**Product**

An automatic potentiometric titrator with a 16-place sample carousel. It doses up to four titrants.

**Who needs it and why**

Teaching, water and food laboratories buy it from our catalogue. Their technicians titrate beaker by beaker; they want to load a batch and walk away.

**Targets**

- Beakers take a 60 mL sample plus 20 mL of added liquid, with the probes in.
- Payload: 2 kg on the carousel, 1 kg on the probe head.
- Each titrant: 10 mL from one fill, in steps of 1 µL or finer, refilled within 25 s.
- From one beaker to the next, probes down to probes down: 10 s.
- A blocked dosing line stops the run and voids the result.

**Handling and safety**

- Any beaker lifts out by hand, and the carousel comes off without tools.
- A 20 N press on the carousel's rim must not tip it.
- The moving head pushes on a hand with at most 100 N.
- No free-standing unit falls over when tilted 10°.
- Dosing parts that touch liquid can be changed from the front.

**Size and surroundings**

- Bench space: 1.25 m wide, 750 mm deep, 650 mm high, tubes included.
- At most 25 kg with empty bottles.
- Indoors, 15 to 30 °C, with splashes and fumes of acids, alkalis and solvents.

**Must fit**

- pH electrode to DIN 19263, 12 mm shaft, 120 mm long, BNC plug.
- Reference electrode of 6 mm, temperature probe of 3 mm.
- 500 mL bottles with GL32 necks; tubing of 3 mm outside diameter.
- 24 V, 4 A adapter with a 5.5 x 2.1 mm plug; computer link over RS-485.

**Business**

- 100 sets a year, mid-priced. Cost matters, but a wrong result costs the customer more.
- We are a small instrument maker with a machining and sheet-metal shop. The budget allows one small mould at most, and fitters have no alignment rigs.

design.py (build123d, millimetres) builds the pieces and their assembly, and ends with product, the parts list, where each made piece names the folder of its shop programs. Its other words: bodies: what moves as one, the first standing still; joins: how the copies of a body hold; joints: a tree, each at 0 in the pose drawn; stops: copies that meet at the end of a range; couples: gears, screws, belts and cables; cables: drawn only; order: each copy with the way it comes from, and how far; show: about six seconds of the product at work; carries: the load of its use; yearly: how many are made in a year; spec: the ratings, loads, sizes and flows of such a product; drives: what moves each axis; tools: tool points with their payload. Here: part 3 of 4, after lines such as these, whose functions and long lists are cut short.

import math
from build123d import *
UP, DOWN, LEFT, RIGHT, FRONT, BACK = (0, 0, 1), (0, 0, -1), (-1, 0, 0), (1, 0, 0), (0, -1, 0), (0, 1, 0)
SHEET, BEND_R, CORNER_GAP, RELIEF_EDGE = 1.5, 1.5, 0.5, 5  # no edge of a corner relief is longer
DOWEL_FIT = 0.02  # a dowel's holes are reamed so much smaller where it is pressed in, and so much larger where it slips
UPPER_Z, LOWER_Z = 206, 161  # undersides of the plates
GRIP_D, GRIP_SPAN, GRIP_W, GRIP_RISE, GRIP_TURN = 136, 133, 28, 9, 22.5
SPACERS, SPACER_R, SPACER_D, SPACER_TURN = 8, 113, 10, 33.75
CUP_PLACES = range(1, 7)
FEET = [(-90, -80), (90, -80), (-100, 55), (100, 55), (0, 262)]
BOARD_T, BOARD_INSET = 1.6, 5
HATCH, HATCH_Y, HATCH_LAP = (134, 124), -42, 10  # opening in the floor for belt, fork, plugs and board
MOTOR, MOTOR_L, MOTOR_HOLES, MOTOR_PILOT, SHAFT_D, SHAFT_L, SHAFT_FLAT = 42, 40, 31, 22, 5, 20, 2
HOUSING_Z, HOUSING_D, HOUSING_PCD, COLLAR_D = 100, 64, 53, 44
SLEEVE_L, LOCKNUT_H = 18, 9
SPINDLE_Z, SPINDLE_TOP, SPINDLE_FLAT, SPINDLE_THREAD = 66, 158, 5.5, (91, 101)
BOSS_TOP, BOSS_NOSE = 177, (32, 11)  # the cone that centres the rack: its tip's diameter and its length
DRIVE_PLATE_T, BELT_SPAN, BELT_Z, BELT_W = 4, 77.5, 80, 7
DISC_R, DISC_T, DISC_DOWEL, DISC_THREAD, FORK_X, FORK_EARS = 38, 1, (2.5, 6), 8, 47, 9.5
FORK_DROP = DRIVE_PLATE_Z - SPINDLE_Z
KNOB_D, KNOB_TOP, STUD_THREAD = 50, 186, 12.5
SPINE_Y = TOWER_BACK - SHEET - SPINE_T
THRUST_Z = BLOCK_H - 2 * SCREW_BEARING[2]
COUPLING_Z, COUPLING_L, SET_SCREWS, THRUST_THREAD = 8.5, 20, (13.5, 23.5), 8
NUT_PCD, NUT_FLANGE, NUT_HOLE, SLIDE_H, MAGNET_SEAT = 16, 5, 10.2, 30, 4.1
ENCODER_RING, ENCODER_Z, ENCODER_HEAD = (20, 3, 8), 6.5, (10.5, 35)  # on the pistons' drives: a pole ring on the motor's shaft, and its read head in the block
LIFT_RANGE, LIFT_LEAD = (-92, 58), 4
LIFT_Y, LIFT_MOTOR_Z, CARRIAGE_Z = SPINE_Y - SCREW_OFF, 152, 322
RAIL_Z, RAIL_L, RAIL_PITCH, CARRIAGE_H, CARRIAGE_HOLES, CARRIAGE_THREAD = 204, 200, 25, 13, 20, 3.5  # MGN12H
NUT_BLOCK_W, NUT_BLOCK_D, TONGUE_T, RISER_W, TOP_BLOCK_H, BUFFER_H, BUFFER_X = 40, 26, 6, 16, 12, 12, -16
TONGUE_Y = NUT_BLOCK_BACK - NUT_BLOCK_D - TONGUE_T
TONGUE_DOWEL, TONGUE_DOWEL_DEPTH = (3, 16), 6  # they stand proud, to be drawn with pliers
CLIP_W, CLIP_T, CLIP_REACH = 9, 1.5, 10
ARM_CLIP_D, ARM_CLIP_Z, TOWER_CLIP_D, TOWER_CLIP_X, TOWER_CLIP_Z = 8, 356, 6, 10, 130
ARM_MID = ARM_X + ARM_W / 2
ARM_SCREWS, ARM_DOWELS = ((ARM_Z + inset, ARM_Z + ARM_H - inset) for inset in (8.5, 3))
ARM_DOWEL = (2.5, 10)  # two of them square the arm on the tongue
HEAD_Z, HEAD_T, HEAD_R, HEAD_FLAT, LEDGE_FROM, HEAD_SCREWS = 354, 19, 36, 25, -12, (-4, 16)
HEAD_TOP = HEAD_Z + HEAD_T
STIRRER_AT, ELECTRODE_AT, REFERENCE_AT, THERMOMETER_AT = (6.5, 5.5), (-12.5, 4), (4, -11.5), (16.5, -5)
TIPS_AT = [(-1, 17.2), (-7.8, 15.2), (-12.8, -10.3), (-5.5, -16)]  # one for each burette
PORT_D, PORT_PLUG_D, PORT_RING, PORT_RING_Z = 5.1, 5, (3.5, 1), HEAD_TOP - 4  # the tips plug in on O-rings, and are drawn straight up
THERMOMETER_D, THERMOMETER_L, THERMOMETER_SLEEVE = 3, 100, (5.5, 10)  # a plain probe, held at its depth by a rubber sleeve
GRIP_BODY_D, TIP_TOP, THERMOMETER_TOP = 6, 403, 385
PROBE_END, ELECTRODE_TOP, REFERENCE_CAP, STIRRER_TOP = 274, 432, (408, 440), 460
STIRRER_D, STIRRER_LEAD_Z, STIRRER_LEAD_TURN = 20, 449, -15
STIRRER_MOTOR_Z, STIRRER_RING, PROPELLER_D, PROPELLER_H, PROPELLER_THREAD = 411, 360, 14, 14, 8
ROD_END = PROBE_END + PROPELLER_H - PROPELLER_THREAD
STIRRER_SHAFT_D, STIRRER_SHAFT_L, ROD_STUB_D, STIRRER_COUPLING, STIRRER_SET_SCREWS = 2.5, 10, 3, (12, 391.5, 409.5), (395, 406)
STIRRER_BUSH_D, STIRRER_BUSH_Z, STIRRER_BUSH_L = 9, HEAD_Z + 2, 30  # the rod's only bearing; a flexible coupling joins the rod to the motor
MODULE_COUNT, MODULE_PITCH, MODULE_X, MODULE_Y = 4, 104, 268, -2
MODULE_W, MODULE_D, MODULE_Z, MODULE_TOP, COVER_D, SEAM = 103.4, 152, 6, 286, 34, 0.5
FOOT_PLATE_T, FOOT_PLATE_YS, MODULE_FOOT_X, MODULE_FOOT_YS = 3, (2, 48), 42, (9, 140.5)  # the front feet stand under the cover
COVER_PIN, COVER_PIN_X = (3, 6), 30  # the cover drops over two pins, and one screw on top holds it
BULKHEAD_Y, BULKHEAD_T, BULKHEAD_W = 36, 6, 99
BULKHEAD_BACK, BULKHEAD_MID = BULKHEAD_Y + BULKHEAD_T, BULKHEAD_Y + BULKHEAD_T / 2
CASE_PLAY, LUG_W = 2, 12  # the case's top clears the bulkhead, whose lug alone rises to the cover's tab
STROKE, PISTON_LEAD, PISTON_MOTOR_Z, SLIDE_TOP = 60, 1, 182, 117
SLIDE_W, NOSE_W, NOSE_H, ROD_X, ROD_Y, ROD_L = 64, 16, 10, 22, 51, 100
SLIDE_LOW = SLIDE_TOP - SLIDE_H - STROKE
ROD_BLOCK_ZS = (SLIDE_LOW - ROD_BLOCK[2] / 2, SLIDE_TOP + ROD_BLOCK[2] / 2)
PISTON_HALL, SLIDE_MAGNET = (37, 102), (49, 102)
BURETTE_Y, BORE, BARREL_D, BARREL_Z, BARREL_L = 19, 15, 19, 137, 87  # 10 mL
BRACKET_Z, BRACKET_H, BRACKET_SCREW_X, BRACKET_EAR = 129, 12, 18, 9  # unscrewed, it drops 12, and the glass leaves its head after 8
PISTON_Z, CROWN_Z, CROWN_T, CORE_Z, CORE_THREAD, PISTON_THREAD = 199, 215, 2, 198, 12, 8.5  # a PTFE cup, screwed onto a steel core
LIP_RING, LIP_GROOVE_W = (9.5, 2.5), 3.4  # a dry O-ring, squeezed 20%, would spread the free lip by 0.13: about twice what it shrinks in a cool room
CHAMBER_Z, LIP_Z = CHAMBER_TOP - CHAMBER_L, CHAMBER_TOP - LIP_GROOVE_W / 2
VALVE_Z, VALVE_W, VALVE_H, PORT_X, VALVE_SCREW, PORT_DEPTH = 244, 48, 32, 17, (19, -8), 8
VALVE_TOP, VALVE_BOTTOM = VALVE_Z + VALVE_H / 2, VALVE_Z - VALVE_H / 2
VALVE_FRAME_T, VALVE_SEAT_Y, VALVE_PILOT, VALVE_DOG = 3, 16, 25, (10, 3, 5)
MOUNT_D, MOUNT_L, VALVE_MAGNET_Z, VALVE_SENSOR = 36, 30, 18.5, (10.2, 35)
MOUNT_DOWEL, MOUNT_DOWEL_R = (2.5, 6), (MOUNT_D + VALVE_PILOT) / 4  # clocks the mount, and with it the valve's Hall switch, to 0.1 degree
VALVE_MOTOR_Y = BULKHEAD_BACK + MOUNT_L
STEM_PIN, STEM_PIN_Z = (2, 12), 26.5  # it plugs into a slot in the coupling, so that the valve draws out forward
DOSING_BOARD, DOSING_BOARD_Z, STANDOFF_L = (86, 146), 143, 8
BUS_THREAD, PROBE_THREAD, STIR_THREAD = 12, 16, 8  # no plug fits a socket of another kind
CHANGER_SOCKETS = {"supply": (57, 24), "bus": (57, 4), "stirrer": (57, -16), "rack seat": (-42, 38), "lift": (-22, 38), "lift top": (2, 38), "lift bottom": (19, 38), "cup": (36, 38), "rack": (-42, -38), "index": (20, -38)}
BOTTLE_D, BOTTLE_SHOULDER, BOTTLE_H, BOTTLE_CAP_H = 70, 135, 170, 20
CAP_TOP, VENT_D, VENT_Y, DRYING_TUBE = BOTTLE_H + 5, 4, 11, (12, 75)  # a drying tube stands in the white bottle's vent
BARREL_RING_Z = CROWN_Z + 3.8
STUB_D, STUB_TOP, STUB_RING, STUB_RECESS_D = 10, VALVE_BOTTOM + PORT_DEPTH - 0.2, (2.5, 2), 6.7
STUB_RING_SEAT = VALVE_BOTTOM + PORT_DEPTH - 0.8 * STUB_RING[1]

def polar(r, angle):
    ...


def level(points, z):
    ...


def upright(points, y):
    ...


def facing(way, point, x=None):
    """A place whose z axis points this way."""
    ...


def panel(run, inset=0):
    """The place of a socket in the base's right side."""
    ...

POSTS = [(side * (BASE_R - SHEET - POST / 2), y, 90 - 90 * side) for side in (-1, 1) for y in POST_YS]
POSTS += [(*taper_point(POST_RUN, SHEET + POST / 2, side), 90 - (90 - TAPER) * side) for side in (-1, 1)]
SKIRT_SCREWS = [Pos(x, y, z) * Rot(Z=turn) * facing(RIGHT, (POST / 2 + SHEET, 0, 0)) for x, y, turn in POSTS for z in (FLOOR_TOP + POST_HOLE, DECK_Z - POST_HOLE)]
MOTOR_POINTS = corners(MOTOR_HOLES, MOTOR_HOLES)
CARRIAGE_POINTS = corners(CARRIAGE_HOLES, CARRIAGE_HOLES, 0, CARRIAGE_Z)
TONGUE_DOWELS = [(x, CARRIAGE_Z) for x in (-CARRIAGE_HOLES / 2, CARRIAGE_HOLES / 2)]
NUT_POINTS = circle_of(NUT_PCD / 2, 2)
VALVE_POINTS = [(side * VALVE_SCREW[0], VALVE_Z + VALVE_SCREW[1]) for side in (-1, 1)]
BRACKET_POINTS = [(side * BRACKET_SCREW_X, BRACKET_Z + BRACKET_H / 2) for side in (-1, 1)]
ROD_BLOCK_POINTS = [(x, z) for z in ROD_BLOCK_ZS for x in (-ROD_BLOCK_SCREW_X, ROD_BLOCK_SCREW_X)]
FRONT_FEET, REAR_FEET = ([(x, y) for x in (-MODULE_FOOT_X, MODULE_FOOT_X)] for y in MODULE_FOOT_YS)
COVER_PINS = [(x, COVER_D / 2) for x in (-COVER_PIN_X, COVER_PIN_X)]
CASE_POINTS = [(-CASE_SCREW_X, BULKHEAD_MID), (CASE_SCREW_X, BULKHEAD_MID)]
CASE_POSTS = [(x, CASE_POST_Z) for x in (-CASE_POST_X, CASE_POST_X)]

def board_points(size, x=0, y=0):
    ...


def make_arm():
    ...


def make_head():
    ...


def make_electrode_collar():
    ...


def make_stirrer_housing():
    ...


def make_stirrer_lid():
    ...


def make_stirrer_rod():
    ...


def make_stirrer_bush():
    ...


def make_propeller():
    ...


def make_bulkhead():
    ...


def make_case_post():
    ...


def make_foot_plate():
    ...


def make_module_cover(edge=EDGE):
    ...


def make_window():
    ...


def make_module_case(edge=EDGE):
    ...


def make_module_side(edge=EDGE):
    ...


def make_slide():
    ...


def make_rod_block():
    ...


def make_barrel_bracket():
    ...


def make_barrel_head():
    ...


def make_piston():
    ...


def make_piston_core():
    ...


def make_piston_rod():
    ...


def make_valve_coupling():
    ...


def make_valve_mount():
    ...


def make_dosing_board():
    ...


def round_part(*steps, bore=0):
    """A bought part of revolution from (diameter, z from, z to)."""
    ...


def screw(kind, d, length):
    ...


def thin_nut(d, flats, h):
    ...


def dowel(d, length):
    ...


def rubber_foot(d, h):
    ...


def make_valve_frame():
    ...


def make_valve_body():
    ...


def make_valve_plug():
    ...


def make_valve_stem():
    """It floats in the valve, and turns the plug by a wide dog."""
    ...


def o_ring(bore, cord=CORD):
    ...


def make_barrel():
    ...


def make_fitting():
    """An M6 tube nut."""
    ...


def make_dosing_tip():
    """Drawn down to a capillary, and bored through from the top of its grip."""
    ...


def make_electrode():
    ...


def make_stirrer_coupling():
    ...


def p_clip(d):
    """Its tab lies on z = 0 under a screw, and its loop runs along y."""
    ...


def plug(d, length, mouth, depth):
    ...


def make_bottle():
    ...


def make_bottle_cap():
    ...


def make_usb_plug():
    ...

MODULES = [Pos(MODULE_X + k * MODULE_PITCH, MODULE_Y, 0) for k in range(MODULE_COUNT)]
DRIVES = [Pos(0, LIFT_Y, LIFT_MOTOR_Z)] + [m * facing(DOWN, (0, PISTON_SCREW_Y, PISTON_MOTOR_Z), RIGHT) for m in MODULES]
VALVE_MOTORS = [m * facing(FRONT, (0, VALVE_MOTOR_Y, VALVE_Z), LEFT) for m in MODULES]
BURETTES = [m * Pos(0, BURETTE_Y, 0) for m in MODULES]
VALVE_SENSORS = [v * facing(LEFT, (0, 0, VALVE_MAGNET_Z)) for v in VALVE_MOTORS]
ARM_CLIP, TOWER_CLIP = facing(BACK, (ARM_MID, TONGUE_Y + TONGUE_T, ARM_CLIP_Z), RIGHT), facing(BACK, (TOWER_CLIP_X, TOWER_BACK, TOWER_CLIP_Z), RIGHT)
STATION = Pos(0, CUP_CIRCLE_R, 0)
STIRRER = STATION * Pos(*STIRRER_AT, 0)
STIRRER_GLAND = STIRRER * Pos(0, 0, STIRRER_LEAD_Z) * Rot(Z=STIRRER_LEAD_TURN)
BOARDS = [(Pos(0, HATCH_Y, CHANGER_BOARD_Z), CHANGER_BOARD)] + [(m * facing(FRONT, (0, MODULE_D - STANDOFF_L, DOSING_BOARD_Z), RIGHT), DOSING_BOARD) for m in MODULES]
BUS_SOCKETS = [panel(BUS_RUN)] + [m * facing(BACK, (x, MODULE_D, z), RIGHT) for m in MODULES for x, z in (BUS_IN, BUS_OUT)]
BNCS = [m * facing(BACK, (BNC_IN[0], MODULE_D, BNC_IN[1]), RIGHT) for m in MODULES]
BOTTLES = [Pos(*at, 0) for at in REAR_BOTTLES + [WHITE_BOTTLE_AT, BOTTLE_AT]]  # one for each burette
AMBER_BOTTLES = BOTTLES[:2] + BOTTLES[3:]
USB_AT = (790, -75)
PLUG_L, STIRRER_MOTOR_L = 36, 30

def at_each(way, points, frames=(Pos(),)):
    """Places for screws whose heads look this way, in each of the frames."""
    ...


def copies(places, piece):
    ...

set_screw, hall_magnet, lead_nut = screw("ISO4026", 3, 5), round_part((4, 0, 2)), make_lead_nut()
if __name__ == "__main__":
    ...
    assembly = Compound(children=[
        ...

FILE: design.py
        *copies(at_each(FRONT, upright(TONGUE_DOWELS, TONGUE_Y + TONGUE_T + TONGUE_DOWEL_DEPTH)), dowel(*TONGUE_DOWEL)),  # Tongue dowel
        ARM_CLIP * p_clip(ARM_CLIP_D),  # Arm clip-1
        TOWER_CLIP * p_clip(TOWER_CLIP_D),  # Tower clip-1
        *copies([clip * Pos(0, 0, CLIP_T) for clip in (ARM_CLIP, TOWER_CLIP)], screw("ISO7380", 4, 10)),  # Clip screw
        make_arm(),  # Arm-1
        *copies(at_each(BACK, [(ARM_MID, TONGUE_Y - ARM_DOWEL[1] / 2, z) for z in ARM_DOWELS]), dowel(*ARM_DOWEL)),  # Arm dowel
        *copies(at_each(BACK, [(ARM_MID, TONGUE_Y + TONGUE_T, z) for z in ARM_SCREWS]), screw("ISO4762", 4, 14)),  # Arm screw
        STATION * make_head(),  # Head-1
        *copies(at_each(DOWN, [(ARM_MID, y, HEAD_Z + 4.2) for y in HEAD_SCREWS], [STATION]), screw("ISO4762", 4, 20)),  # Head screw
        STIRRER * Rot(Z=STIRRER_LEAD_TURN) * make_stirrer_housing(),  # Stirrer housing-1
        STIRRER * Pos(0, 0, STIRRER_RING) * o_ring(12),  # Stirrer ring-1
        STIRRER * Pos(0, 0, STIRRER_BUSH_Z) * make_stirrer_bush(),  # Stirrer bush-1
        STIRRER * make_stirrer_lid(),  # Stirrer lid-1
        STIRRER_GLAND * facing(RIGHT, (STIRRER_D / 2, 0, 0)) * round_part((5.9, -2, 0), (7.5, 0, 9), bore=4),  # Lead sleeve-1
        STIRRER * Pos(0, 0, STIRRER_MOTOR_Z) * round_part((16, 0, STIRRER_MOTOR_L), bore=STIRRER_SHAFT_D + 0.05),  # Stirrer motor-1
        STIRRER * Pos(0, 0, STIRRER_MOTOR_Z) * round_part((STIRRER_SHAFT_D, -STIRRER_SHAFT_L, STIRRER_MOTOR_L - 2)),  # Stirrer motor shaft-1
        STIRRER * make_stirrer_coupling(),  # Stirrer coupling-1
        *copies(at_each(FRONT, [(0, -d / 2 - 4, z) for d, z in zip((ROD_STUB_D, STIRRER_SHAFT_D), STIRRER_SET_SCREWS)], [STIRRER]), screw("ISO4026", 3, 4)),  # Stirrer set screw
        STIRRER * make_stirrer_rod(),  # Stirrer rod-1
        STIRRER * Pos(0, 0, PROBE_END) * make_propeller(),  # Propeller-1
        STATION * Pos(*ELECTRODE_AT, 0) * make_electrode(),  # Electrode-1
        STATION * Pos(*ELECTRODE_AT, 0) * make_electrode_collar(),  # Electrode collar-1
        STATION * Pos(*REFERENCE_AT, 0) * round_part((6, PROBE_END, HEAD_TOP), (9, HEAD_TOP, REFERENCE_CAP[0])),  # Reference electrode-1
        STATION * Pos(*REFERENCE_AT, 0) * round_part((11, *REFERENCE_CAP)),  # Reference cap-1
        STATION * Pos(*THERMOMETER_AT, 0) * round_part((THERMOMETER_D, THERMOMETER_TOP - THERMOMETER_L, THERMOMETER_TOP)),  # Thermometer-1
        STATION * Pos(*THERMOMETER_AT, HEAD_TOP) * round_part((THERMOMETER_SLEEVE[0], 0, THERMOMETER_SLEEVE[1]), bore=THERMOMETER_D - DOWEL_FIT),  # Thermometer sleeve-1
        *copies([STATION * Pos(*at, 0) for at in TIPS_AT], make_dosing_tip()),  # Dosing tip
        *copies([STATION * Pos(*at, PORT_RING_Z) for at in TIPS_AT], o_ring(*PORT_RING)),  # Port ring
        *copies(MODULES, make_bulkhead()),  # Bulkhead
        *copies([m * facing(BACK, (x, BULKHEAD_BACK, z), RIGHT) for m in MODULES for x, z in CASE_POSTS], make_case_post()),  # Case post
        *copies(at_each(FRONT, upright(CASE_POSTS, BULKHEAD_Y), MODULES), screw("ISO7380", 3, 12)),  # Post screw
        *copies(MODULES, make_module_case()),  # Module case
        *copies(MODULES, make_module_side()),  # Module side
        *copies(MODULES, make_module_cover()),  # Module cover
        *copies(MODULES, make_window()),  # Window
        *copies(at_each(BACK, upright(CASE_POSTS, MODULE_D), MODULES), screw("ISO7380", 3, 8)),  # Case screw
        *copies(at_each(UP, [(0, BULKHEAD_MID, MODULE_TOP)], MODULES), screw("ISO7380", 3, 8)),  # Cover screw
        *copies(MODULES, make_foot_plate()),  # Foot plate
        *copies(at_each(DOWN, level(CASE_POINTS, MODULE_Z - FOOT_PLATE_T), MODULES), screw("ISO10642", 3, 10)),  # Foot plate screw

        *copies(at_each(UP, level(COVER_PINS, MODULE_Z - FOOT_PLATE_T), MODULES), dowel(*COVER_PIN)),  # Cover pin
        *copies(at_each(UP, level(FRONT_FEET, MODULE_Z - FOOT_PLATE_T), MODULES), rubber_foot(12, MODULE_Z - FOOT_PLATE_T)),  # Front foot
        *copies(at_each(UP, level(REAR_FEET, MODULE_Z), MODULES), rubber_foot(12, MODULE_Z)),  # Rear foot
        *copies(at_each(FRONT, upright(board_points(DOSING_BOARD, 0, DOSING_BOARD_Z), MODULE_D), MODULES), round_part((4.2, 0, STANDOFF_L), bore=3)),  # Case standoff
        *copies([place for place, _ in BOARDS[1:]], make_dosing_board()),  # Dosing board
        *copies(BNCS, round_part((14, 0, 2), (10, -12, 0), (9.6, 2, 15))),  # BNC socket
        *copies([s * Pos(0, 0, -SHEET - 5) for s in BNCS], thin_nut(10, 16, 5)),  # BNC nut
        BNCS[0] * Pos(0, 0, 4) * plug(14, PLUG_L, 9.6, 11),  # BNC plug-1
        *copies(MODULES, make_slide()),  # Slide
        *copies(at_each(DOWN, [(x, ROD_Y, SLIDE_TOP) for x in (-ROD_X, ROD_X)], MODULES), round_part((11.03, 0, SLIDE_H), bore=8.05)),  # Slide bush
        *copies(at_each(LEFT, [(SLIDE_W / 2, *SLIDE_MAGNET)], MODULES), hall_magnet),  # Slide magnet
        *copies(at_each(UP, [(x, ROD_Y, (SLIDE_LOW + SLIDE_TOP - ROD_L) / 2) for x in (-ROD_X, ROD_X)], MODULES), round_part((8, 0, ROD_L))),  # Guide rod
        *copies([m * Pos(0, 0, z) * Rot(Y=turn) for m in MODULES for z, turn in zip(ROD_BLOCK_ZS, (0, 180))], make_rod_block()),  # Rod block
        *copies(at_each(FRONT, upright(ROD_BLOCK_POINTS, BULKHEAD_Y), MODULES), screw("ISO10642", 4, 16)),  # Rod block screw
        *copies(MODULES, make_valve_body()),  # Valve
        *copies(MODULES, make_valve_plug()),  # Valve plug
        *copies(MODULES, make_valve_frame()),  # Valve frame
        *copies(MODULES, make_valve_stem()),  # Valve stem
        *copies(at_each(RIGHT, [(-STEM_PIN[1] / 2, VALVE_MOTOR_Y - STEM_PIN_Z, VALVE_Z)], MODULES), dowel(*STEM_PIN)),  # Stem pin
        *copies(at_each(FRONT, upright(VALVE_POINTS, VALVE_SEAT_Y), MODULES), screw("ISO4762", 3, 25)),  # Valve screw
        *copies(at_each(UP, [(x, BURETTE_Y, VALVE_TOP) for x in (-PORT_X, PORT_X)], MODULES), make_fitting()),  # Tube fitting
        *copies(VALVE_MOTORS, make_valve_coupling()),  # Valve coupling
        *copies(at_each(FRONT, [(0, -SHAFT_FLAT - 5, SET_SCREWS[0])], VALVE_MOTORS), set_screw),  # Valve set screw
        *copies([v * facing(way, (0, 0, VALVE_MAGNET_Z)) * Pos(0, 0, 6.8) for v in VALVE_MOTORS for way in (LEFT, BACK)], hall_magnet),  # Valve magnet
        *copies(VALVE_MOTORS, make_valve_mount()),  # Valve mount
        *copies([v * Pos(0, MOUNT_DOWEL_R, MOUNT_L - MOUNT_DOWEL[1] / 2) for v in VALVE_MOTORS], dowel(*MOUNT_DOWEL)),  # Mount dowel
        *copies(VALVE_SENSORS, round_part((8, *VALVE_SENSOR))),  # Valve sensor
        *copies([s * Pos(0, 0, MOUNT_D / 2) for s in VALVE_SENSORS], thin_nut(8, 13, 4)),  # Sensor nut
        *copies(at_each(UP, level(MOTOR_POINTS, MOUNT_L + BULKHEAD_T), VALVE_MOTORS), screw("ISO10642", 3, 40)),  # Valve motor screw
        *copies(BURETTES, make_barrel_head()),  # Barrel head
        *copies([b * Pos(0, 0, BARREL_RING_Z) for b in BURETTES], o_ring(12)),  # Barrel ring
        *copies([b * Pos(0, 0, STUB_RING_SEAT + 0.4 * STUB_RING[1]) for b in BURETTES], o_ring(*STUB_RING)),  # Stub ring
        *copies([b * Pos(0, 0, LIP_Z) for b in BURETTES], o_ring(*LIP_RING)),  # Lip ring
        *copies(BURETTES, make_barrel()),  # Barrel
        *copies(BURETTES, make_piston()),  # Piston
        *copies(BURETTES, make_piston_core()),  # Piston core
        *copies(BURETTES, make_piston_rod()),  # Piston rod
        *copies(at_each(RIGHT, [(7.5, 0, SLIDE_TOP - NOSE_H / 2)], BURETTES), set_screw),  # Rod set screw
        *copies(MODULES, make_barrel_bracket()),  # Barrel bracket
        *copies(at_each(FRONT, upright(BRACKET_POINTS, BULKHEAD_Y - BRACKET_EAR), MODULES), screw("ISO4762", 4, 14)),  # Bracket screw
        *copies(AMBER_BOTTLES, make_bottle()),  # Bottle
        *copies(AMBER_BOTTLES, make_bottle_cap()),  # Bottle cap
        BOTTLES[2] * make_bottle(),  # White bottle-1
        BOTTLES[2] * make_bottle_cap(),  # White cap-1
        BOTTLES[2] * Pos(0, VENT_Y, CAP_TOP) * round_part((VENT_D + 0.04, -4.5, 0), (DRYING_TUBE[0], 0, DRYING_TUBE[1]), bore=2),  # Drying tube-1
        Pos(*USB_AT, 0) * make_usb_plug(),  # Host plug-1
    ])


def named(name, count, unit=0, skip=0):
    """The names of one unit's copies, when each unit has so many and skip come before the first."""
    return [f"{name}-{skip + unit * count + k + 1}" for k in range(count)]


def made(folder, material, finish, **more):
    return {"folder": folder, "material": material, "finish": finish, **more}


def bought(name, material, finish, grams, *threads):
    return {"bought": name, "material": material, "finish": finish, "grams": grams, **({"threads": list(threads)} if threads else {})}


def thread(male, d, pitch, start, end):
    return {"male": male, "d": d, "pitch": pitch, "from": list(start), "to": list(end)}


def along_z(male, d, pitch, z0, z1, x=0, y=0):
    return thread(male, d, pitch, (x, y, z0), (x, y, z1))


def put(names, way=UP, travel=60, **more):
    return {"put": [names] if isinstance(names, str) else names, "from": list(way), "travel": travel, **more}


def one_by_one(places, names, travel=30):
    """Each copy comes in along the z axis of its own place."""
    return [put(name, Plane(place).z_dir, travel) for place, name in zip(places, names)]


def group(name, steps, way=UP, travel=100):
    return [{"group": name, "steps": steps}, put("@" + name, way, travel)]


def back(way):
    return tuple(-v for v in way)


ALU, SHEET_ALU, STAINLESS, POM = "aluminium 6061-T6", "aluminium 5052-H32", "stainless steel 304", "acetal (POM)"
WHITE, GREEN = "#f2f1ee paint", "#3d8a4c paint"
STEPPER = "NEMA 17 stepper motor 42 x 40, 1.8 deg, 0.4 N m, 1.2 A, 24 V drive"
LIFT_SCREW, PISTON_SCREW = "lead screw Tr8x4 with machined ends and anti-backlash nut", "lead screw Tr8x1 with machined end and preloaded nut"
RAIL, VALVE, DC_MOTOR = "stainless linear guide MGN12H, 200 long", "PTFE rotary valve, 2 ports M6 and a burette port M10x1, 90 deg, 10 bar, with stainless frame and cross-drilled stem", "DC motor 16 x 30, 24 V, 2 W, 4 mN m"
REFERENCE = "Ag/AgCl reference electrode, 6 mm shaft, with lead"
SCREW_THREAD = along_z(True, 6, 1, THRUST_Z - THRUST_THREAD, THRUST_Z)
NUT_THREADS = [along_z(False, 3, 0.5, 0, -NUT_FLANGE, x, y) for x, y in NUT_POINTS]
PORT_THREAD = along_z(True, 6, 1, 0, -8)
BOTTLE_THREAD, CAP_THREAD = (along_z(male, 32, 4, BOTTLE_H - 15, BOTTLE_H) for male in (True, False))


def connector(name, kind, m):
    """A panel socket and its plug."""
    return {f"{name} socket": bought(f"{kind}, panel socket", "brass", "nickel", m, along_z(True, m, 1, 0, -12), along_z(True, m, 1, 2, 11)),
            f"{name} plug": bought(f"{kind}, cable plug", "PA6", "black plastic", m + 2, along_z(False, m, 1, 0, 10))}


PIECES = {
    "Floor": made("floor", SHEET_ALU, "aluminium"),
    "Hatch": made("hatch", SHEET_ALU, "aluminium"),
    "Base post": made("base_post", ALU, "aluminium"),
    "Skirt": made("skirt", "steel DC01", "#dcdce4 paint"),
    "Deck": made("deck", SHEET_ALU, WHITE),
    "Tower tie": made("tower_tie", ALU, "aluminium"),
    "Changer board": made("changer_board", "FR4", "green"),
    "Spindle housing": made("spindle_housing", ALU, "aluminium"),
    "Spindle": made("spindle", "stainless steel 303", "stainless steel", threads=[along_z(True, 20, 1, *SPINDLE_THREAD), along_z(False, 3, 0.5, SPINDLE_Z, SPINDLE_Z + DISC_THREAD)]),
    "Inner sleeve": made("inner_sleeve", ALU, "aluminium"),
    "Outer sleeve": made("outer_sleeve", ALU, "aluminium"),
    "Drive plate": made("drive_plate", SHEET_ALU, "aluminium"),
    "Index disc": made("index_disc", STAINLESS, "stainless steel"),
    "Hub": made("hub", ALU, "aluminium"),
    "Rack knob": made("rack_knob", ALU, "aluminium", threads=[along_z(False, 6, 1, BOSS_TOP + 1, KNOB_TOP)]),
    "Lower rack plate": made("lower_rack_plate", "ABS", "#f6f4f2 plastic"),
    "Upper rack plate": made("upper_rack_plate", "ABS", "#f6f4f2 plastic"),
    "Rack spacer": made("rack_spacer", ALU, "aluminium"),
    "Grip bar": made("grip_bar", "PETG", "#f6f4f2 plastic"),
    "Number ring": made("number_ring", "PET", "#5fbdb5 plastic"),
    "Cup": made("cup", "PP", "#46a060 plastic"),
    "Drive block": made("drive_block", ALU, "aluminium"),
    "Keeper": made("keeper", STAINLESS, "stainless steel"),
    "Spine": made("spine", ALU, "aluminium"),
    "Nut block": made("nut_block", ALU, "aluminium"),
    "Top block": made("top_block", ALU, "aluminium"),
    "Tower shell": made("tower_shell", "steel DC01", "#dcdce4 paint"),
    "Tower front": made("tower_front", SHEET_ALU, "#1c6b3c paint"),
    "Tower cap": made("tower_cap", "PA12", "#f2f1ee plastic"),
    "Tongue": made("tongue", STAINLESS, "stainless steel"),
    "Arm": made("arm", ALU, "aluminium"),
    "Head": made("head", "PP", "#eeece6 plastic"),
    "Electrode collar": made("electrode_collar", "PP", "#1e1e22 plastic"),
    "Stirrer housing": made("stirrer_housing", "PVC", "#e6e3de plastic"),
    "Stirrer lid": made("stirrer_lid", "PVC", "#e6e3de plastic"),
    "Stirrer rod": made("stirrer_rod", "stainless steel 316", "#e8e6e2 paint", threads=[along_z(True, 4, 0.7, ROD_END, ROD_END + PROPELLER_THREAD - 1.5)]),
    "Stirrer bush": made("stirrer_bush", "PTFE", "#e8e6e2 plastic"),
    "Propeller": made("propeller", "PTFE", "white plastic", threads=[along_z(False, 4, 0.7, PROPELLER_H - PROPELLER_THREAD - 1.1, PROPELLER_H)]),
    "Bulkhead": made("bulkhead", SHEET_ALU, "aluminium"),
    "Case post": made("case_post", ALU, "aluminium"),
    "Module case": made("module_case", SHEET_ALU, WHITE),
    "Module side": made("module_side", SHEET_ALU, WHITE),
    "Module cover": made("module_cover", SHEET_ALU, GREEN),
    "Foot plate": made("foot_plate", SHEET_ALU, "aluminium"),
    "Window": made("window", "glass", "clear"),  # toughened
    "Dosing board": made("dosing_board", "FR4", "green"),
    "Slide": made("slide", ALU, "aluminium"),
    "Rod block": made("rod_block", ALU, "aluminium"),
    "Valve coupling": made("valve_coupling", ALU, "aluminium"),
    "Valve mount": made("valve_mount", ALU, "aluminium"),
    "Barrel head": made("barrel_head", "PTFE", "white plastic", threads=[along_z(True, STUB_D, 1, VALVE_BOTTOM + 2, STUB_TOP)]),
    "Piston": made("piston", "PTFE", "white plastic", threads=[along_z(False, CORE_THREAD, 1, PISTON_Z, CHAMBER_Z)]),
    "Piston core": made("piston_core", "stainless steel 303", "stainless steel", threads=[along_z(True, CORE_THREAD, 1, CORE_Z, LIP_Z - LIP_GROOVE_W / 2), along_z(False, 4, 0.7, CORE_Z, CORE_Z + PISTON_THREAD + 1.1)]),
    "Piston rod": made("piston_rod", "stainless steel 303", "stainless steel", threads=[along_z(True, 4, 0.7, CORE_Z + 1.5, CORE_Z + PISTON_THREAD)]),
    "Barrel bracket": made("barrel_bracket", ALU, "aluminium"),
    "Power switch": {"bought": "SWITCH rocker"},
    "Supply jack": {"bought": "JACK 5.5x2.1"},
    **connector("Bus", "M12 connector, 4 poles, keyed, 4 A", BUS_THREAD),
    **connector("Stirrer", "M8 connector, 3 poles, keyed, 3 A", STIR_THREAD),
    **connector("Probe", "GX16 connector, 3 poles, keyed", PROBE_THREAD),
    "Probe nut": bought("GX16 panel nut, M16x1", "brass", "nickel", 4, along_z(False, PROBE_THREAD, 1, 0, 4)),
    "Dust cap": bought("GX16 screw cap", "PA6", "black plastic", 1, along_z(False, PROBE_THREAD, 1, 0, 9)),
    "BNC socket": bought("insulated BNC bulkhead socket, PTFE dielectric, with PTFE coax lead to an SMA plug", "brass", "nickel", 10, along_z(True, 10, 0.75, 0, -12)),
    "BNC plug": bought("BNC plug of the electrode's lead", "brass", "black plastic", 12),
    "Host plug": bought("USB plug of the RS-485 host lead", "ABS", "black plastic", 12),
    "Stepper": bought(STEPPER, "steel", "black paint", 220, *[along_z(False, 3, 0.5, 0, -5, x, y) for x, y in MOTOR_POINTS]),
    "Stepper rotor": bought(STEPPER, "steel", "steel", 60),
    "Spindle locknut": bought("locknut KMK 4, M20x1, with locking insert", "steel", "blackened steel", 30, along_z(False, 20, 1, 0, LOCKNUT_H)),
    "Spindle pulley": bought("GT2 timing pulley, 80 teeth, 12 bore", "aluminium", "aluminium", 55, thread(False, 4, 0.7, (0, -12.5, -5.5), (0, -6, -5.5))),
    "Motor pulley": bought("GT2 timing pulley, 20 teeth, 5 bore", "aluminium", "aluminium", 6, thread(False, 3, 0.5, (0, -8, -4.5), (0, -2.5, -4.5))),
    "Belt": bought("GT2 timing belt, 260 x 6", "rubber", "black rubber", 3),
    "Index fork": bought("slotted optical sensor, 5 mm gap, 5 V", "PBT", "black plastic", 3),
    "Fork standoff": bought("hexagon standoff M3 x 30, male and female", "brass", "nickel", 6, along_z(True, 3, 0.5, FORK_DROP, FORK_DROP + 6), along_z(False, 3, 0.5, 0, 8)),
    "Drive pin": bought("taper-nosed locating pin 8 x 12, shank 5 m6", "stainless steel", "stainless steel", 4),
    "Rack sensor": bought("Hall proximity switch, 3 mT, self-adhesive flat case, 5 V", "PBT", "black plastic", 3),
    "Valve sensor": bought("Hall proximity switch, M8 barrel, 5 V", "PBT", "black plastic", 3, along_z(True, 8, 1.25, *VALVE_SENSOR)),
    "Encoder ring": bought("magnetic pole ring 20 x 5 x 5, 32 poles", "ferrite", "black plastic", 5),
    "Encoder head": bought("two-channel Hall sensor for pole rings, quadrature output, M8 barrel, 5 V", "PBT", "black plastic", 4, along_z(True, 8, 1.25, *ENCODER_HEAD)),
    "Coupling": bought("flexible shaft coupling 15 x 20, 5 to 5", "aluminium", "aluminium", 8, *[thread(False, 3, 0.5, (0, -7.5, z), (0, -2.5, z)) for z in SET_SCREWS]),
    "Lift screw": bought(LIFT_SCREW, "stainless steel", "stainless steel", 80, SCREW_THREAD),
    "Lift nut": bought(LIFT_SCREW, POM, "black plastic", 4, *NUT_THREADS),
    "Piston screw": bought(PISTON_SCREW, "stainless steel", "stainless steel", 40, SCREW_THREAD),
    "Piston nut": bought(PISTON_SCREW, "bronze", "bronze", 17, *NUT_THREADS),
    "Hall switch": bought("Hall proximity switch, flat case, 5 V", "PBT", "black plastic", 3),
    "Cup sensor": bought("infrared reflex sensor, 5 V", "PBT", "black plastic", 4),
    "Rail": bought(RAIL, "stainless steel", "stainless steel", 130),
    "Carriage": bought(RAIL, "stainless steel", "stainless steel", 54, *[thread(False, 3, 0.5, (x, SPINE_Y - CARRIAGE_H, z), (x, SPINE_Y - CARRIAGE_H + CARRIAGE_THREAD, z)) for x, z in CARRIAGE_POINTS]),
    "Buffer": bought("self-adhesive rubber buffer 8 x 12", "rubber", "black rubber", 1),
    "Stirrer motor": bought(DC_MOTOR, "steel", "steel", 22),
    "Stirrer motor shaft": bought(DC_MOTOR, "steel", "steel", 1.5),
    "Stirrer coupling": bought("flexible beam coupling 12 x 18, 2.5 to 3", "aluminium", "aluminium", 4, *[thread(False, 3, 0.5, (0, -STIRRER_COUPLING[0] / 2, z), (0, -ROD_STUB_D / 2, z)) for z in STIRRER_SET_SCREWS]),
    "Arm clip": bought("rubber-lined P-clip 8 x 9 for M4", "stainless steel", "stainless steel", 3),
    "Tower clip": bought("rubber-lined P-clip 6 x 9 for M4", "stainless steel", "stainless steel", 3),
    "Lead sleeve": bought("strain-relief sleeve for a 4 mm lead", "PVC", "#b9bcc4 plastic", 0.4),
    "Electrode": bought("pH electrode, 12 x 120 shaft, with coax lead", "glass", "#1e1e22 plastic", 40),
    "Reference electrode": bought(REFERENCE, "glass", "#e8e6e2 plastic", 10),
    "Reference cap": bought(REFERENCE, "PP", "#23284a plastic", 4),
    "Thermometer": bought("PTFE-sheathed Pt1000 probe 3 x 100 with lead", "PTFE", "#d8d4cc plastic", 8),
    "Thermometer sleeve": bought("fluororubber sleeve for a 3 mm probe, 10 long", "rubber FKM", "black rubber", 0.3),
    "Dosing tip": bought("FEP anti-diffusion burette tip with a 5 mm plug and a barb for 3 mm tube", "PTFE", "#e8e6e2 plastic", 3),
    "Tube fitting": bought("M6 flangeless tube nut for 3 mm FEP tube, 30 bar", "PP", "#9fd89a plastic", 1, PORT_THREAD),
    "Slide bush": bought("sintered bronze bush 8 x 11 x 30", "bronze", "bronze", 9),
    "Guide rod": bought("hardened and ground shaft 8 h6 x 100", "stainless steel", "steel", 39),
    "Valve": bought(VALVE, "PTFE", "#d9c9b0 plastic", 75, along_z(False, STUB_D, 1, VALVE_BOTTOM, VALVE_BOTTOM + PORT_DEPTH, 0, BURETTE_Y), *[along_z(False, 6, 1, VALVE_TOP, VALVE_TOP - PORT_DEPTH, x, BURETTE_Y) for x in (-PORT_X, PORT_X)]),
    "Valve plug": bought(VALVE, "PTFE", "white plastic", 4),
    "Valve frame": bought(VALVE, "stainless steel", "stainless steel", 50),
    "Valve stem": bought(VALVE, "stainless steel", "stainless steel", 5),
    "Barrel": bought("precision-bore borosilicate tube 19 x 15 x 87, ends fire-polished", "glass", "clear", 20),
    "Stirrer ring": {"bought": "ORING 12x1.5", "material": "rubber FKM"},
    "Port ring": {"bought": "ORING 3.5x1", "material": "rubber FKM"},
    "Lip ring": {"bought": "ORING 9.5x2.5", "material": "rubber FKM"},
    "Barrel ring": {"bought": "ORING 12x1.5", "material": "rubber FFKM"},  # these two are wetted: perfluoro rubber bears caustic, acids and solvents
    "Stub ring": {"bought": "ORING 2.5x2", "material": "rubber FFKM"},
    "Bottle": bought("amber glass reagent bottle, 500 mL, GL32", "glass", "#4a1a10 plastic", 230, BOTTLE_THREAD),
    "White bottle": bought("HDPE reagent bottle, 500 mL, GL32", "HDPE", "#eeecea plastic", 45, BOTTLE_THREAD),
    "Bottle cap": bought("GL32 vented cap with a tube port, dark", "PP", "#2a1418 plastic", 12, CAP_THREAD),
    "White cap": bought("GL32 vented cap with a tube port, white", "PP", "#eeecea plastic", 12, CAP_THREAD),
    "Drying tube": bought("drying tube 12 x 75 with a 4 mm cone", "PP", "#eeecea plastic", 8),
}
STANDARD = {
    "FOOT 20x10": ["Base foot"], "FOOT 12x6": ["Rear foot"], "FOOT 12x3": ["Front foot"], "STANDOFF M3x12": ["Hatch standoff"], "STANDOFF M3x8": ["Case standoff"],
    "BEARING 6004": ["Spindle bearing inner", "Spindle bearing outer"], "BEARING 626": ["Screw bearing inner", "Screw bearing outer"],
    "MAGNET 4x2": ["Lift magnet", "Slide magnet", "Valve magnet"], "MAGNET 10x4": ["Rack magnet"],
    "ISO2338 2x12": ["Stem pin"], "ISO2338 2.5x6": ["Disc dowel", "Mount dowel"], "ISO2338 2.5x10": ["Arm dowel"], "ISO2338 3x6": ["Cover pin"], "ISO2338 3x12": ["Spine dowel"], "ISO2338 3x16": ["Tongue dowel"], "ISO2338 4x12": ["Hub dowel"],
    "ISO7040 M6": ["Thrust nut"], "ISO4035 M8": ["Sensor nut", "Encoder nut"], "ISO4035 M8x1": ["Jack nut", "Stirrer socket nut"], "ISO4035 M10x0.75": ["BNC nut"], "ISO4035 M12x1": ["Bus nut"],
    "ISO4026 M3x4": ["Stirrer set screw"], "ISO4026 M3x5": ["Pulley set screw", "Coupling set screw", "Valve set screw", "Rod set screw"], "ISO4026 M4x6": ["Spindle set screw"], "ISO4026 M6x20": ["Hub stud"],
    "ISO10642 M3x10": ["Foot plate screw"], "ISO10642 M3x40": ["Valve motor screw"], "ISO10642 M4x12": ["Deck screw"], "ISO10642 M4x16": ["Floor screw", "Rack screw", "Rod block screw"],
    "ISO7380 M3x6": ["Board screw", "Hatch screw"], "ISO7380 M3x8": ["Skirt screw", "Shell screw", "Case screw", "Cover screw", "Disc screw", "Tie end screw"],
    "ISO7380 M3x12": ["Tie screw", "Post screw"], "ISO7380 M3x25": ["Cap screw"], "ISO7380 M4x10": ["Clip screw"],
    "ISO4762 M3x8": ["Rack motor screw", "Fork screw"], "ISO4762 M3x10": ["Rail screw"], "ISO4762 M3x12": ["Hall screw"], "ISO4762 M3x25": ["Valve screw"],
    "ISO4762 M3x35": ["Nut screw", "Carriage screw"], "ISO4762 M3x55": ["Motor screw"],
    "ISO4762 M4x12": ["Plate screw"], "ISO4762 M4x14": ["Bracket screw", "Arm screw", "Hub screw"], "ISO4762 M4x20": ["Head screw"],
    "ISO4762 M4x16": ["Block screw", "Top block screw"], "ISO4762 M5x20": ["Spine bolt"],
}
A2 = {"material": "stainless steel", "finish": "stainless steel"}  # all fasteners, against splashes and fumes
PIECES.update({name: {"bought": size, **(A2 if size.startswith("ISO") else {})} for size, names in STANDARD.items() for name in names})

CUPS, PLUG_INS = named("Cup", len(CUP_PLACES)), named("Dosing tip", MODULE_COUNT)


def turning_with_screw(k, screw_name):
    """What turns with the k-th lead screw."""
    return [screw_name, f"Stepper rotor-{k + 2}", f"Coupling-{k + 1}", f"Thrust nut-{k + 1}", *named("Coupling set screw", 2, k), *named("Screw bearing inner", 2, k)]


BODIES = {
    "frame": ["Floor-1"],
    "rack": ["Spindle-1", *named("Spindle bearing inner", 2), "Inner sleeve-1", "Spindle locknut-1", "Spindle pulley-1", "Spindle set screw-1", "Index disc-1", *named("Disc dowel", 2), "Disc screw-1",
             "Hub-1", "Hub dowel-1", *named("Hub screw", 3), "Hub stud-1", "Drive pin-1", "Rack knob-1", "Lower rack plate-1", "Rack magnet-1", "Upper rack plate-1", *named("Rack spacer", SPACERS), *named("Rack screw", 2 * SPACERS),
             "Grip bar-1", "Number ring-1", *CUPS],
    "rack motor": ["Stepper rotor-1", "Motor pulley-1", "Pulley set screw-1"],
    "lift screw": turning_with_screw(0, "Lift screw-1") + ["Screw bearing inner-11"],
    "head": ["Carriage-1", "Nut block-1", "Lift nut-1", *named("Nut screw", 2), "Lift magnet-1", "Tongue-1", *named("Carriage screw", 4), "Arm-1", *named("Arm screw", 2),
             *named("Tongue dowel", 2), *named("Arm dowel", 2), "Arm clip-1", "Clip screw-1",
             "Head-1", *named("Head screw", 2), "Stirrer housing-1", "Stirrer ring-1", "Stirrer bush-1", "Stirrer lid-1", "Stirrer motor-1", "Electrode-1", "Reference electrode-1", "Reference cap-1",
             "Electrode collar-1", "Lead sleeve-1", "Thermometer-1", "Thermometer sleeve-1", *PLUG_INS, *named("Port ring", len(PLUG_INS))],
    "stirrer": ["Stirrer motor shaft-1", "Stirrer coupling-1", *named("Stirrer set screw", 2), "Stirrer rod-1", "Propeller-1"],
}
JOINTS = [
    {"name": "rack", "type": "hinge", "on": "frame", "moves": "rack", "at": [0, 0, LOWER_Z], "axis": UP},
    {"name": "rack motor", "type": "hinge", "on": "frame", "moves": "rack motor", "at": [0, -BELT_SPAN, HOUSING_Z], "axis": UP},
    {"name": "lift", "type": "slide", "on": "frame", "moves": "head", "at": [0, SPINE_Y - 6, CARRIAGE_Z], "axis": UP, "range": LIFT_RANGE},
    {"name": "lift screw", "type": "hinge", "on": "frame", "moves": "lift screw", "at": [0, LIFT_Y, LIFT_MOTOR_Z], "axis": DOWN},
    {"name": "stirrer", "type": "hinge", "on": "head", "moves": "stirrer", "at": STIRRER.position + (0, 0, HEAD_Z), "axis": UP},
]
COUPLES = [
    {"follows": "rack motor", "drive": "rack", "between": ["Motor pulley-1", "Spindle pulley-1"], "belt": "Belt-1"},
    {"follows": "lift screw", "drive": "lift", "ratio": 360 / LIFT_LEAD, "between": ["Lift screw-1", "Lift nut-1"], "unit": True},
]
STOPS = [{"joint": "lift", "at": end, "between": ["Nut block-1", f"Buffer-{k + 1}"]} for k, end in enumerate(LIFT_RANGE)]
MOTOR_DRIVES = [
    {"joint": "rack", "by": ["Stepper-1", "Stepper rotor-1"], "rated": 1.0, "peak": 1.5, "speed": 20},
    {"joint": "lift", "by": ["Stepper-2", "Stepper rotor-2"], "rated": 40, "peak": 60, "speed": 25},  # its driver is set against a force gauge, to about 0.26 A, so that the head stalls on a hand
    {"joint": "stirrer", "by": ["Stirrer motor-1", "Stirrer motor shaft-1"], "rated": 0.004, "peak": 0.01, "speed": 15600},
]
# The rack's screws go in dry, as threadlocker cracks ABS. Set screws, the stud and the screws of disc and hub take a medium one
JOINS = [
    *[[foot, "Floor-1", "glue"] for foot in named("Base foot", len(FEET))],
    *[[standoff, "Hatch-1", "press"] for standoff in named("Hatch standoff", 4)],
    *[[pin, "Spindle-1", "press"] for pin in named("Disc dowel", 2) + ["Hub dowel-1"]],
    *[[pin, holder, "press"] for name, holder in (("Spine dowel", "Spine-1"), ("Tongue dowel", "Nut block-1"), ("Arm dowel", "Arm-1")) for pin in named(name, 2)],
    *[[name, "Deck-1", "glue"] for name in ("Spindle housing-1", "Tower front-1")],  # bedded in silicone, which fills the deck's two openings against spills
    *[[ring, "Spindle-1", "press"] for ring in named("Spindle bearing inner", 2)],
    *[[cup, "Lower rack plate-1", "rests"] for cup in CUPS],
    ["Power switch-1", "Skirt-1", "snap"], ["Drive pin-1", "Hub-1", "press"], ["Rack magnet-1", "Lower rack plate-1", "glue"], ["Rack sensor-1", "Deck-1", "glue"],
    ["Grip bar-1", "Upper rack plate-1", "glue"], ["Number ring-1", "Upper rack plate-1", "glue"],
    ["Lift magnet-1", "Nut block-1", "glue"], ["Buffer-1", "Keeper-1", "glue"], ["Buffer-2", "Top block-1", "glue"], ["Cup sensor-1", "Tower front-1", "glue"],
    ["Screw bearing inner-11", "Lift screw-1", "press"],
    ["BNC plug-1", "BNC socket-1", "press"],  # it is held by its bayonet
    *[[name, "Head-1", "rests"] for name in ["Stirrer housing-1", *PLUG_INS]],  # each plugs in, and its O-ring also keeps it from turning and lifting
    *[[name, "Stirrer housing-1", "glue"] for name in ("Stirrer motor-1", "Lead sleeve-1", "Stirrer lid-1")],
    ["Stirrer bush-1", "Stirrer housing-1", "press"], ["Drying tube-1", "White cap-1", "press"],
    ["Electrode collar-1", "Head-1", "rests"], ["Electrode-1", "Electrode collar-1", "rests"], ["Reference electrode-1", "Head-1", "rests"],
    ["Thermometer sleeve-1", "Head-1", "rests"], ["Thermometer-1", "Thermometer sleeve-1", "press"],
]
for k, module in enumerate(MODULES):
    n = k + 1
    BODIES[f"piston screw {n}"] = turning_with_screw(n, f"Piston screw-{n}") + [f"Encoder ring-{n}"]
    BODIES[f"piston {n}"] = [f"{name}-{n}" for name in ("Slide", "Piston nut", "Slide magnet", "Piston rod", "Piston core", "Piston", "Lip ring", "Rod set screw")] + named("Slide bush", 2, k) + named("Nut screw", 2, n)
    BODIES[f"valve {n}"] = [f"Valve plug-{n}", f"Valve stem-{n}", f"Valve coupling-{n}", f"Stepper rotor-{n + 6}", *named("Valve magnet", 2, k), f"Valve set screw-{n}", f"Stem pin-{n}"]
    JOINTS += [
        {"name": f"piston {n}", "type": "slide", "on": "frame", "moves": f"piston {n}", "at": module.position + (0, ROD_Y, SLIDE_TOP), "axis": UP, "range": [-STROKE, 0]},
        {"name": f"piston screw {n}", "type": "hinge", "on": "frame", "moves": f"piston screw {n}", "at": DRIVES[n].position, "axis": DOWN},
        {"name": f"valve {n}", "type": "hinge", "on": "frame", "moves": f"valve {n}", "at": module.position + (0, BURETTE_Y, VALVE_Z), "axis": FRONT, "range": [0, 90]},
    ]
    COUPLES.append({"follows": f"piston screw {n}", "drive": f"piston {n}", "ratio": 360 / PISTON_LEAD, "between": [f"Piston screw-{n}", f"Piston nut-{n}"], "unit": True})
    STOPS += [{"joint": f"piston {n}", "at": end, "between": [f"Slide-{n}", stop]} for end, stop in zip((-STROKE, 0), named("Rod block", 2, k))]
    MOTOR_DRIVES += [
        {"joint": f"piston {n}", "by": [f"Stepper-{n + 2}", f"Stepper rotor-{n + 2}"], "rated": 60, "peak": 100, "speed": 3},  # set against a pressure gauge, as 0.2 N m at 0.6 A would give 170 N even with the screw's friction at its worst
        {"joint": f"valve {n}", "by": [f"Stepper-{n + 6}", f"Stepper rotor-{n + 6}"], "rated": 0.3, "peak": 0.4, "speed": 90},
    ]
    JOINS += [[f"Module side-{n}", f"Module case-{n}", "weld"], [f"Window-{n}", f"Module cover-{n}", "glue"], [f"Slide magnet-{n}", f"Slide-{n}", "glue"]]
    JOINS += [[f"Mount dowel-{n}", f"Valve mount-{n}", "press"], [f"Stem pin-{n}", f"Valve stem-{n}", "press"], [f"Encoder ring-{n}", f"Stepper rotor-{n + 2}", "glue"]]
    JOINS += [[magnet, f"Valve coupling-{n}", "glue"] for magnet in named("Valve magnet", 2, k)]
    JOINS += [[pin, f"Foot plate-{n}", "press"] for pin in named("Cover pin", 2, k)]
    JOINS += [[foot, f"Foot plate-{n}", "glue"] for foot in named("Front foot", 2, k)]
    JOINS += [[bush, f"Slide-{n}", "press"] for bush in named("Slide bush", 2, k)]
    JOINS += [[standoff, f"Module case-{n}", "press"] for standoff in named("Case standoff", 4, k)]
    JOINS += [[foot, f"Module case-{n}", "glue"] for foot in named("Rear foot", 2, k)]


def bearing(name, n):
    return [f"{name} inner-{n}", f"{name} outer-{n}"]


def motor(n):
    return [f"Stepper-{n}", f"Stepper rotor-{n}"]


def screw_drive_steps(k, screw_and_nut):
    """Bearings, nut and coupling go on the screw, then block, keeper and motor."""
    out, window = Plane(DRIVES[k]).z_dir, -Plane(DRIVES[k]).y_dir
    motor_screw, tail_screw = named("Coupling set screw", 2, k)
    motor_steps = group(f"piston motor {k}", [put(motor(k + 2)), put(f"Encoder ring-{k}", out)], -out) if k else [put(motor(k + 2), -out)]
    return [
        put(screw_and_nut), put(bearing("Screw bearing", 2 * k + 1), -out), put(bearing("Screw bearing", 2 * k + 2), -out),
        put(f"Thrust nut-{k + 1}", -out), put(f"Coupling-{k + 1}", -out), put(tail_screw, window, 20), put(f"Drive block-{k + 1}", -out),
        put(f"Keeper-{k + 1}", LEFT), *motor_steps, put(named("Motor screw", 4, k), out), put(motor_screw, window, 30),
    ]


def module_steps(k):
    n = k + 1
    lower_block, upper_block = named("Rod block", 2, k)
    guide = [put(f"Slide-{n}"), put(named("Slide bush", 2, k)), put(f"Slide magnet-{n}", RIGHT, 10), put(named("Guide rod", 2, k), UP, 110), put(upper_block), put(lower_block, DOWN)]
    drive = screw_drive_steps(n, [f"Piston screw-{n}", f"Piston nut-{n}"]) + group(f"guide {n}", guide, DOWN, 120) + [put(named("Nut screw", 2, n), DOWN)]
    drive += [put(f"Encoder head-{n}", LEFT), put(f"Encoder nut-{n}", LEFT)]
    dose_magnet, fill_magnet = named("Valve magnet", 2, k)
    valve_motor = [
        put(motor(n + 6)), put(f"Valve coupling-{n}", FRONT), put(dose_magnet, RIGHT, 10), put(fill_magnet, DOWN, 10), put(f"Valve set screw-{n}", UP, 20),
        *group(f"mount {n}", [put(f"Valve mount-{n}"), put(f"Mount dowel-{n}", FRONT)], FRONT), put(f"Valve sensor-{n}", RIGHT), put(f"Sensor nut-{n}", RIGHT),
    ]
    valve = [put([f"Valve-{n}", f"Valve plug-{n}", f"Valve frame-{n}", f"Valve stem-{n}"]), put(f"Stem pin-{n}", RIGHT), put(named("Tube fitting", 2, k))]
    valve += group(f"barrel head {n}", [put(f"Barrel head-{n}"), put(f"Barrel ring-{n}", DOWN), put(f"Stub ring-{n}")], DOWN)
    burette = [put(f"Piston rod-{n}"), *group(f"plunger {n}", [put(f"Piston-{n}"), put(f"Lip ring-{n}", DOWN), put(f"Piston core-{n}", DOWN)]), put(f"Barrel-{n}"), put(f"Barrel bracket-{n}", DOWN)]
    case = [
        put(f"Module case-{n}"), put(f"Module side-{n}", RIGHT, 20), put(named("Case standoff", 4, k), BACK, 20), put(named("Rear foot", 2, k), DOWN, 20),
        put(named("Bus socket", 2, k, 1) + [f"Probe socket-{n}", f"BNC socket-{n}"], BACK), put(named("Bus nut", 2, k, 1) + [f"Probe nut-{n}", f"BNC nut-{n}"], FRONT, 130),
        put(f"Dosing board-{n}", FRONT, 130), put(named("Board screw", 4, n), FRONT, 130),
    ]
    foot_plate = [put(f"Foot plate-{n}"), put(named("Cover pin", 2, k)), put(named("Front foot", 2, k), DOWN, 20)]
    return [
        put(f"Bulkhead-{n}"), put(f"Hall switch-{n + 2}", BACK), put(f"Hall screw-{n + 2}", BACK),
        *group(f"valve motor {n}", valve_motor, BACK), put(named("Valve motor screw", 4, k), FRONT),
        *group(f"piston drive {n}", drive, BACK), put(named("Block screw", 2, n) + named("Rod block screw", 4, k), FRONT),
        *group(f"burette {n}", burette + group(f"valve unit {n}", valve), FRONT), put(named("Valve screw", 2, k) + named("Bracket screw", 2, k), FRONT), put(f"Rod set screw-{n}", RIGHT),
        put(named("Case post", 2, k), BACK), put(named("Post screw", 2, k), FRONT),
        {"group": f"case {n}", "steps": case}, {"put": [f"@case {n}"], "path": [[0, 0, -CASE_PLAY / 2], [0, 140, 0]]}, put(named("Case screw", 2, k), BACK),
        *group(f"foot plate {n}", foot_plate, DOWN), put(named("Foot plate screw", 2, k), DOWN),
        {"group": f"cover {n}", "steps": [put(f"Module cover-{n}"), put(f"Window-{n}", BACK)]}, {"put": [f"@cover {n}"], "path": [[0, 0, 4], [0, -100, 0]]}, put(f"Cover screw-{n}"),
    ]


SIDE = Plane(panel(0)).z_dir
LIFT_STEPS = [
    put("Spine-1"), put(named("Spine dowel", 2), DOWN), put(["Rail-1", "Carriage-1"], FRONT), put(named("Rail screw", 4) + named("Rail screw", 2, 3), FRONT),
    put(["Rail screw-5", "Rail screw-6"], FRONT, aside={"Carriage-1": [0, 0, -70]}), put(named("Hall switch", 2), FRONT), put(named("Hall screw", 2), FRONT),
    *group("lift drive", screw_drive_steps(0, ["Lift screw-1", "Lift nut-1"]) + [
        put("Buffer-1", LEFT), put("Nut block-1", UP, 110), put("Lift magnet-1", BACK, 10), put(named("Nut screw", 2), UP, 100)], FRONT),
    put(named("Block screw", 2), BACK), *group("top block", [put("Top block-1"), put("Buffer-2", DOWN)]), put(named("Top block screw", 2)), put(bearing("Screw bearing", 11)),
]
SKIRT_STEPS = [
    put("Skirt-1"), put("Power switch-1", FRONT, 30), put(["Supply jack-1", "Bus socket-1", "Stirrer socket-1"], SIDE, 30), put(["Jack nut-1", "Bus nut-1", "Stirrer socket nut-1"], -SIDE, 25),
]
HATCH_STEPS = [
    put("Hatch-1"), put(named("Hatch standoff", 4), DOWN), put("Changer board-1"), put(named("Board screw", 4)),
]

DECK_STEPS = [
    put("Spindle housing-1"), put(bearing("Spindle bearing", 1), DOWN), *group("spindle", [put("Spindle-1"), put("Hub dowel-1"), put(named("Disc dowel", 2), DOWN)]),
    put("Inner sleeve-1", DOWN, 80), put("Outer sleeve-1", DOWN, 80),
    put(bearing("Spindle bearing", 2), DOWN), put("Drive plate-1", DOWN), put(named("Plate screw", 4), DOWN), put("Spindle locknut-1", DOWN),
    put(motor(1)), put(named("Rack motor screw", 4), DOWN), put("Motor pulley-1", DOWN), put("Pulley set screw-1", RIGHT), put("Spindle pulley-1", DOWN), put("Spindle set screw-1", LEFT),
    put("Belt-1", DOWN, in_place="wound"),  # an endless belt, slipped over the flanges with the motor slid inward
    put("Index disc-1", DOWN), put("Disc screw-1", DOWN), put(named("Fork standoff", 2), DOWN), put("Index fork-1", RIGHT), put(named("Fork screw", 2), DOWN),
    put("Deck-1"), put(named("Deck screw", 4, 0, len(POSTS))), put("Rack sensor-1", DOWN), put("Tower tie-1", DOWN), put(named("Tie screw", 2)),
]
RACK_STEPS = [
    put("Upper rack plate-1"), put("Grip bar-1", DOWN), put(named("Rack spacer", SPACERS), DOWN), put(named("Rack screw", SPACERS, 1)),
    put("Lower rack plate-1", DOWN), put(named("Rack screw", SPACERS), DOWN), put("Rack magnet-1", DOWN), put("Number ring-1"),
]
STIRRER_DRIVE_STEPS = [put(["Stirrer motor-1", "Stirrer motor shaft-1"]), put("Stirrer coupling-1", DOWN), put("Stirrer rod-1", DOWN), put(named("Stirrer set screw", 2), FRONT, 20)]
STIRRER_STEPS = [
    put("Stirrer housing-1"), put("Stirrer ring-1", DOWN), put("Stirrer bush-1", UP, 110), *group("stirrer drive", STIRRER_DRIVE_STEPS, UP, 190),
    put("Propeller-1", DOWN), put("Lead sleeve-1", Plane(STIRRER_GLAND).x_dir, 20), put("Stirrer lid-1"),
]
ORDER = [
    put("Floor-1"), put(named("Base post", len(POSTS))), put(named("Floor screw", len(POSTS)), DOWN),
    *group("lift", LIFT_STEPS), put(named("Spine bolt", 2), DOWN), put("Tower shell-1", BACK, 90), put(named("Shell screw", 4), BACK),
    *group("skirt", SKIRT_STEPS, UP, 430), *one_by_one(SKIRT_SCREWS, named("Skirt screw", len(SKIRT_SCREWS))), put(named("Base foot", len(FEET)), DOWN),
    *group("deck", DECK_STEPS, UP, 400), put(named("Deck screw", len(POSTS))), put("Tie end screw-1", LEFT), put("Tie end screw-2", RIGHT),
    *group("hub", [put("Hub-1"), put("Drive pin-1"), put("Hub stud-1")]), put(named("Hub screw", 3)),
    put("Tongue-1", RIGHT, 70), put(named("Tongue dowel", 2), FRONT), put(named("Carriage screw", 4), FRONT), *group("tower front", [put("Tower front-1"), put("Cup sensor-1", BACK)], UP, 300),
    *group("hatch", HATCH_STEPS, DOWN), put(named("Hatch screw", 4), DOWN),
    put("Tower cap-1"), put(named("Cap screw", 2)), *group("arm", [put("Arm-1"), put(named("Arm dowel", 2), BACK)], FRONT), put(named("Arm screw", 2), BACK),
    put("Head-1", DOWN), put(named("Head screw", 2), DOWN),
    *group("rack", RACK_STEPS, UP, 100), {"put": ["Rack knob-1"], "path": [[0, 0, 19.5], [*polar(41, GRIP_TURN), 0], [0, 0, 60]]}, put(CUPS, UP, 60),
    *group("rod stirrer", STIRRER_STEPS, UP, 120),
    *group("electrode", [put("Electrode-1"), put("Electrode collar-1", DOWN, 130)], UP, 120), put(["Reference electrode-1", "Reference cap-1"], UP, 120),
    *group("thermometer", [put("Thermometer-1"), put("Thermometer sleeve-1", DOWN, 110)], UP, 120),
    *[step for k, name in enumerate(PLUG_INS) for step in group(f"plug-in {k + 1}", [put(name), put(f"Port ring-{k + 1}", DOWN, 100)], UP, 190)],
    put(["Arm clip-1", "Tower clip-1"], BACK), put(named("Clip screw", 2), BACK),
    *[step for k in range(MODULE_COUNT) for step in group(f"module {k + 1}", module_steps(k), UP, 300)],
    *one_by_one(BUS_SOCKETS, named("Bus plug", len(BUS_SOCKETS))), put("Stirrer plug-1", SIDE, 30), put(named("Dust cap", MODULE_COUNT - 1) + ["Probe plug-1", "BNC plug-1"], BACK),
    put(named("Bottle", len(AMBER_BOTTLES)) + ["White bottle-1"]), put(named("Bottle cap", len(AMBER_BOTTLES)) + ["White cap-1"]), put("Drying tube-1"), put("Host plug-1"),
]


def cable(d, finish, fixed, riding=()):
    """A lead or tube through fixed points, and on through those that ride with the head."""
    points = [Vector(p) for p in (*fixed, *riding)]
    through = []
    for k, point in enumerate(points):
        way = (point - points[k - 1]).normalized() if k else Vector()
        way += (points[k + 1] - point).normalized() if k + 1 < len(points) else Vector()
        through.append(["frame" if k < len(fixed) else "head", point, way.normalized()])
    return {"d": d, "finish": finish, "through": through}


def inside(place, *points):
    return [(place * Pos(*point)).position for point in points]


def to_socket(board, at):
    """The last stretch of a lead, square onto its socket on a board."""
    return inside(BOARDS[board][0], (*at, 16), (*at, BOARD_T))


def to_hatch(name, shift=0):
    """A lead's end at the changer board: a loop beside the hatch lets the board out before it is unplugged."""
    x, y = CHANGER_SOCKETS[name]
    side, lane = math.copysign(1, x), list(CHANGER_SOCKETS).index(name) + shift / 8
    z = 22 + 3.4 * lane
    return [(side * 82, 30, z), (side * 104, -20, z), (side * 98, -85, z), (side * 78, -100, z + 2), (x + side * 12, HATCH_Y + y + shift - 12, 54)] + to_socket(0, (x, y + shift))


def from_plug(place):
    return inside(place, (0, 0, PLUG_L + 3), (0, 0, PLUG_L + 13))


def from_panel(place, depth=12):
    return inside(place, (0, 0, -depth), (0, 0, -depth - 8))


def to_head(at, z):
    return inside(STATION, (*at, z + 12), (*at, z))


def in_clip(clip, d, lane):
    """A line runs straight up through a clip, in its own lane of the loop."""
    return inside(clip * Pos(CLIP_REACH + lane[0], 0, CLIP_T + d / 2 + lane[1]), *[(0, run, 0) for run in (15, CLIP_W / 2, -CLIP_W / 2, -15)])


def clipped(d, finish, name, fixed, riding):
    """A line that is gripped on the tower's back and on the tongue, and bows out behind the tower between them."""
    low, fan, high = LANES[name]
    *bow, under_arm = [(x + fan, y + low[1], z) for x, y, z in BOW]
    return cable(d, finish, fixed + in_clip(TOWER_CLIP, TOWER_CLIP_D, low) + bow, [under_arm] + in_clip(ARM_CLIP, ARM_CLIP_D, high) + riding)


def from_valve(k, side):
    return inside(MODULES[k], (side * PORT_X, BURETTE_Y, VALVE_TOP + 12), (side * PORT_X, BURETTE_Y, MODULE_TOP + 6))


def into_bottle(k):
    return inside(BOTTLES[k], *[(0, 0, z) for z in (BOTTLE_H + 35, BOTTLE_H + 12, BOTTLE_H - 10, 12)])
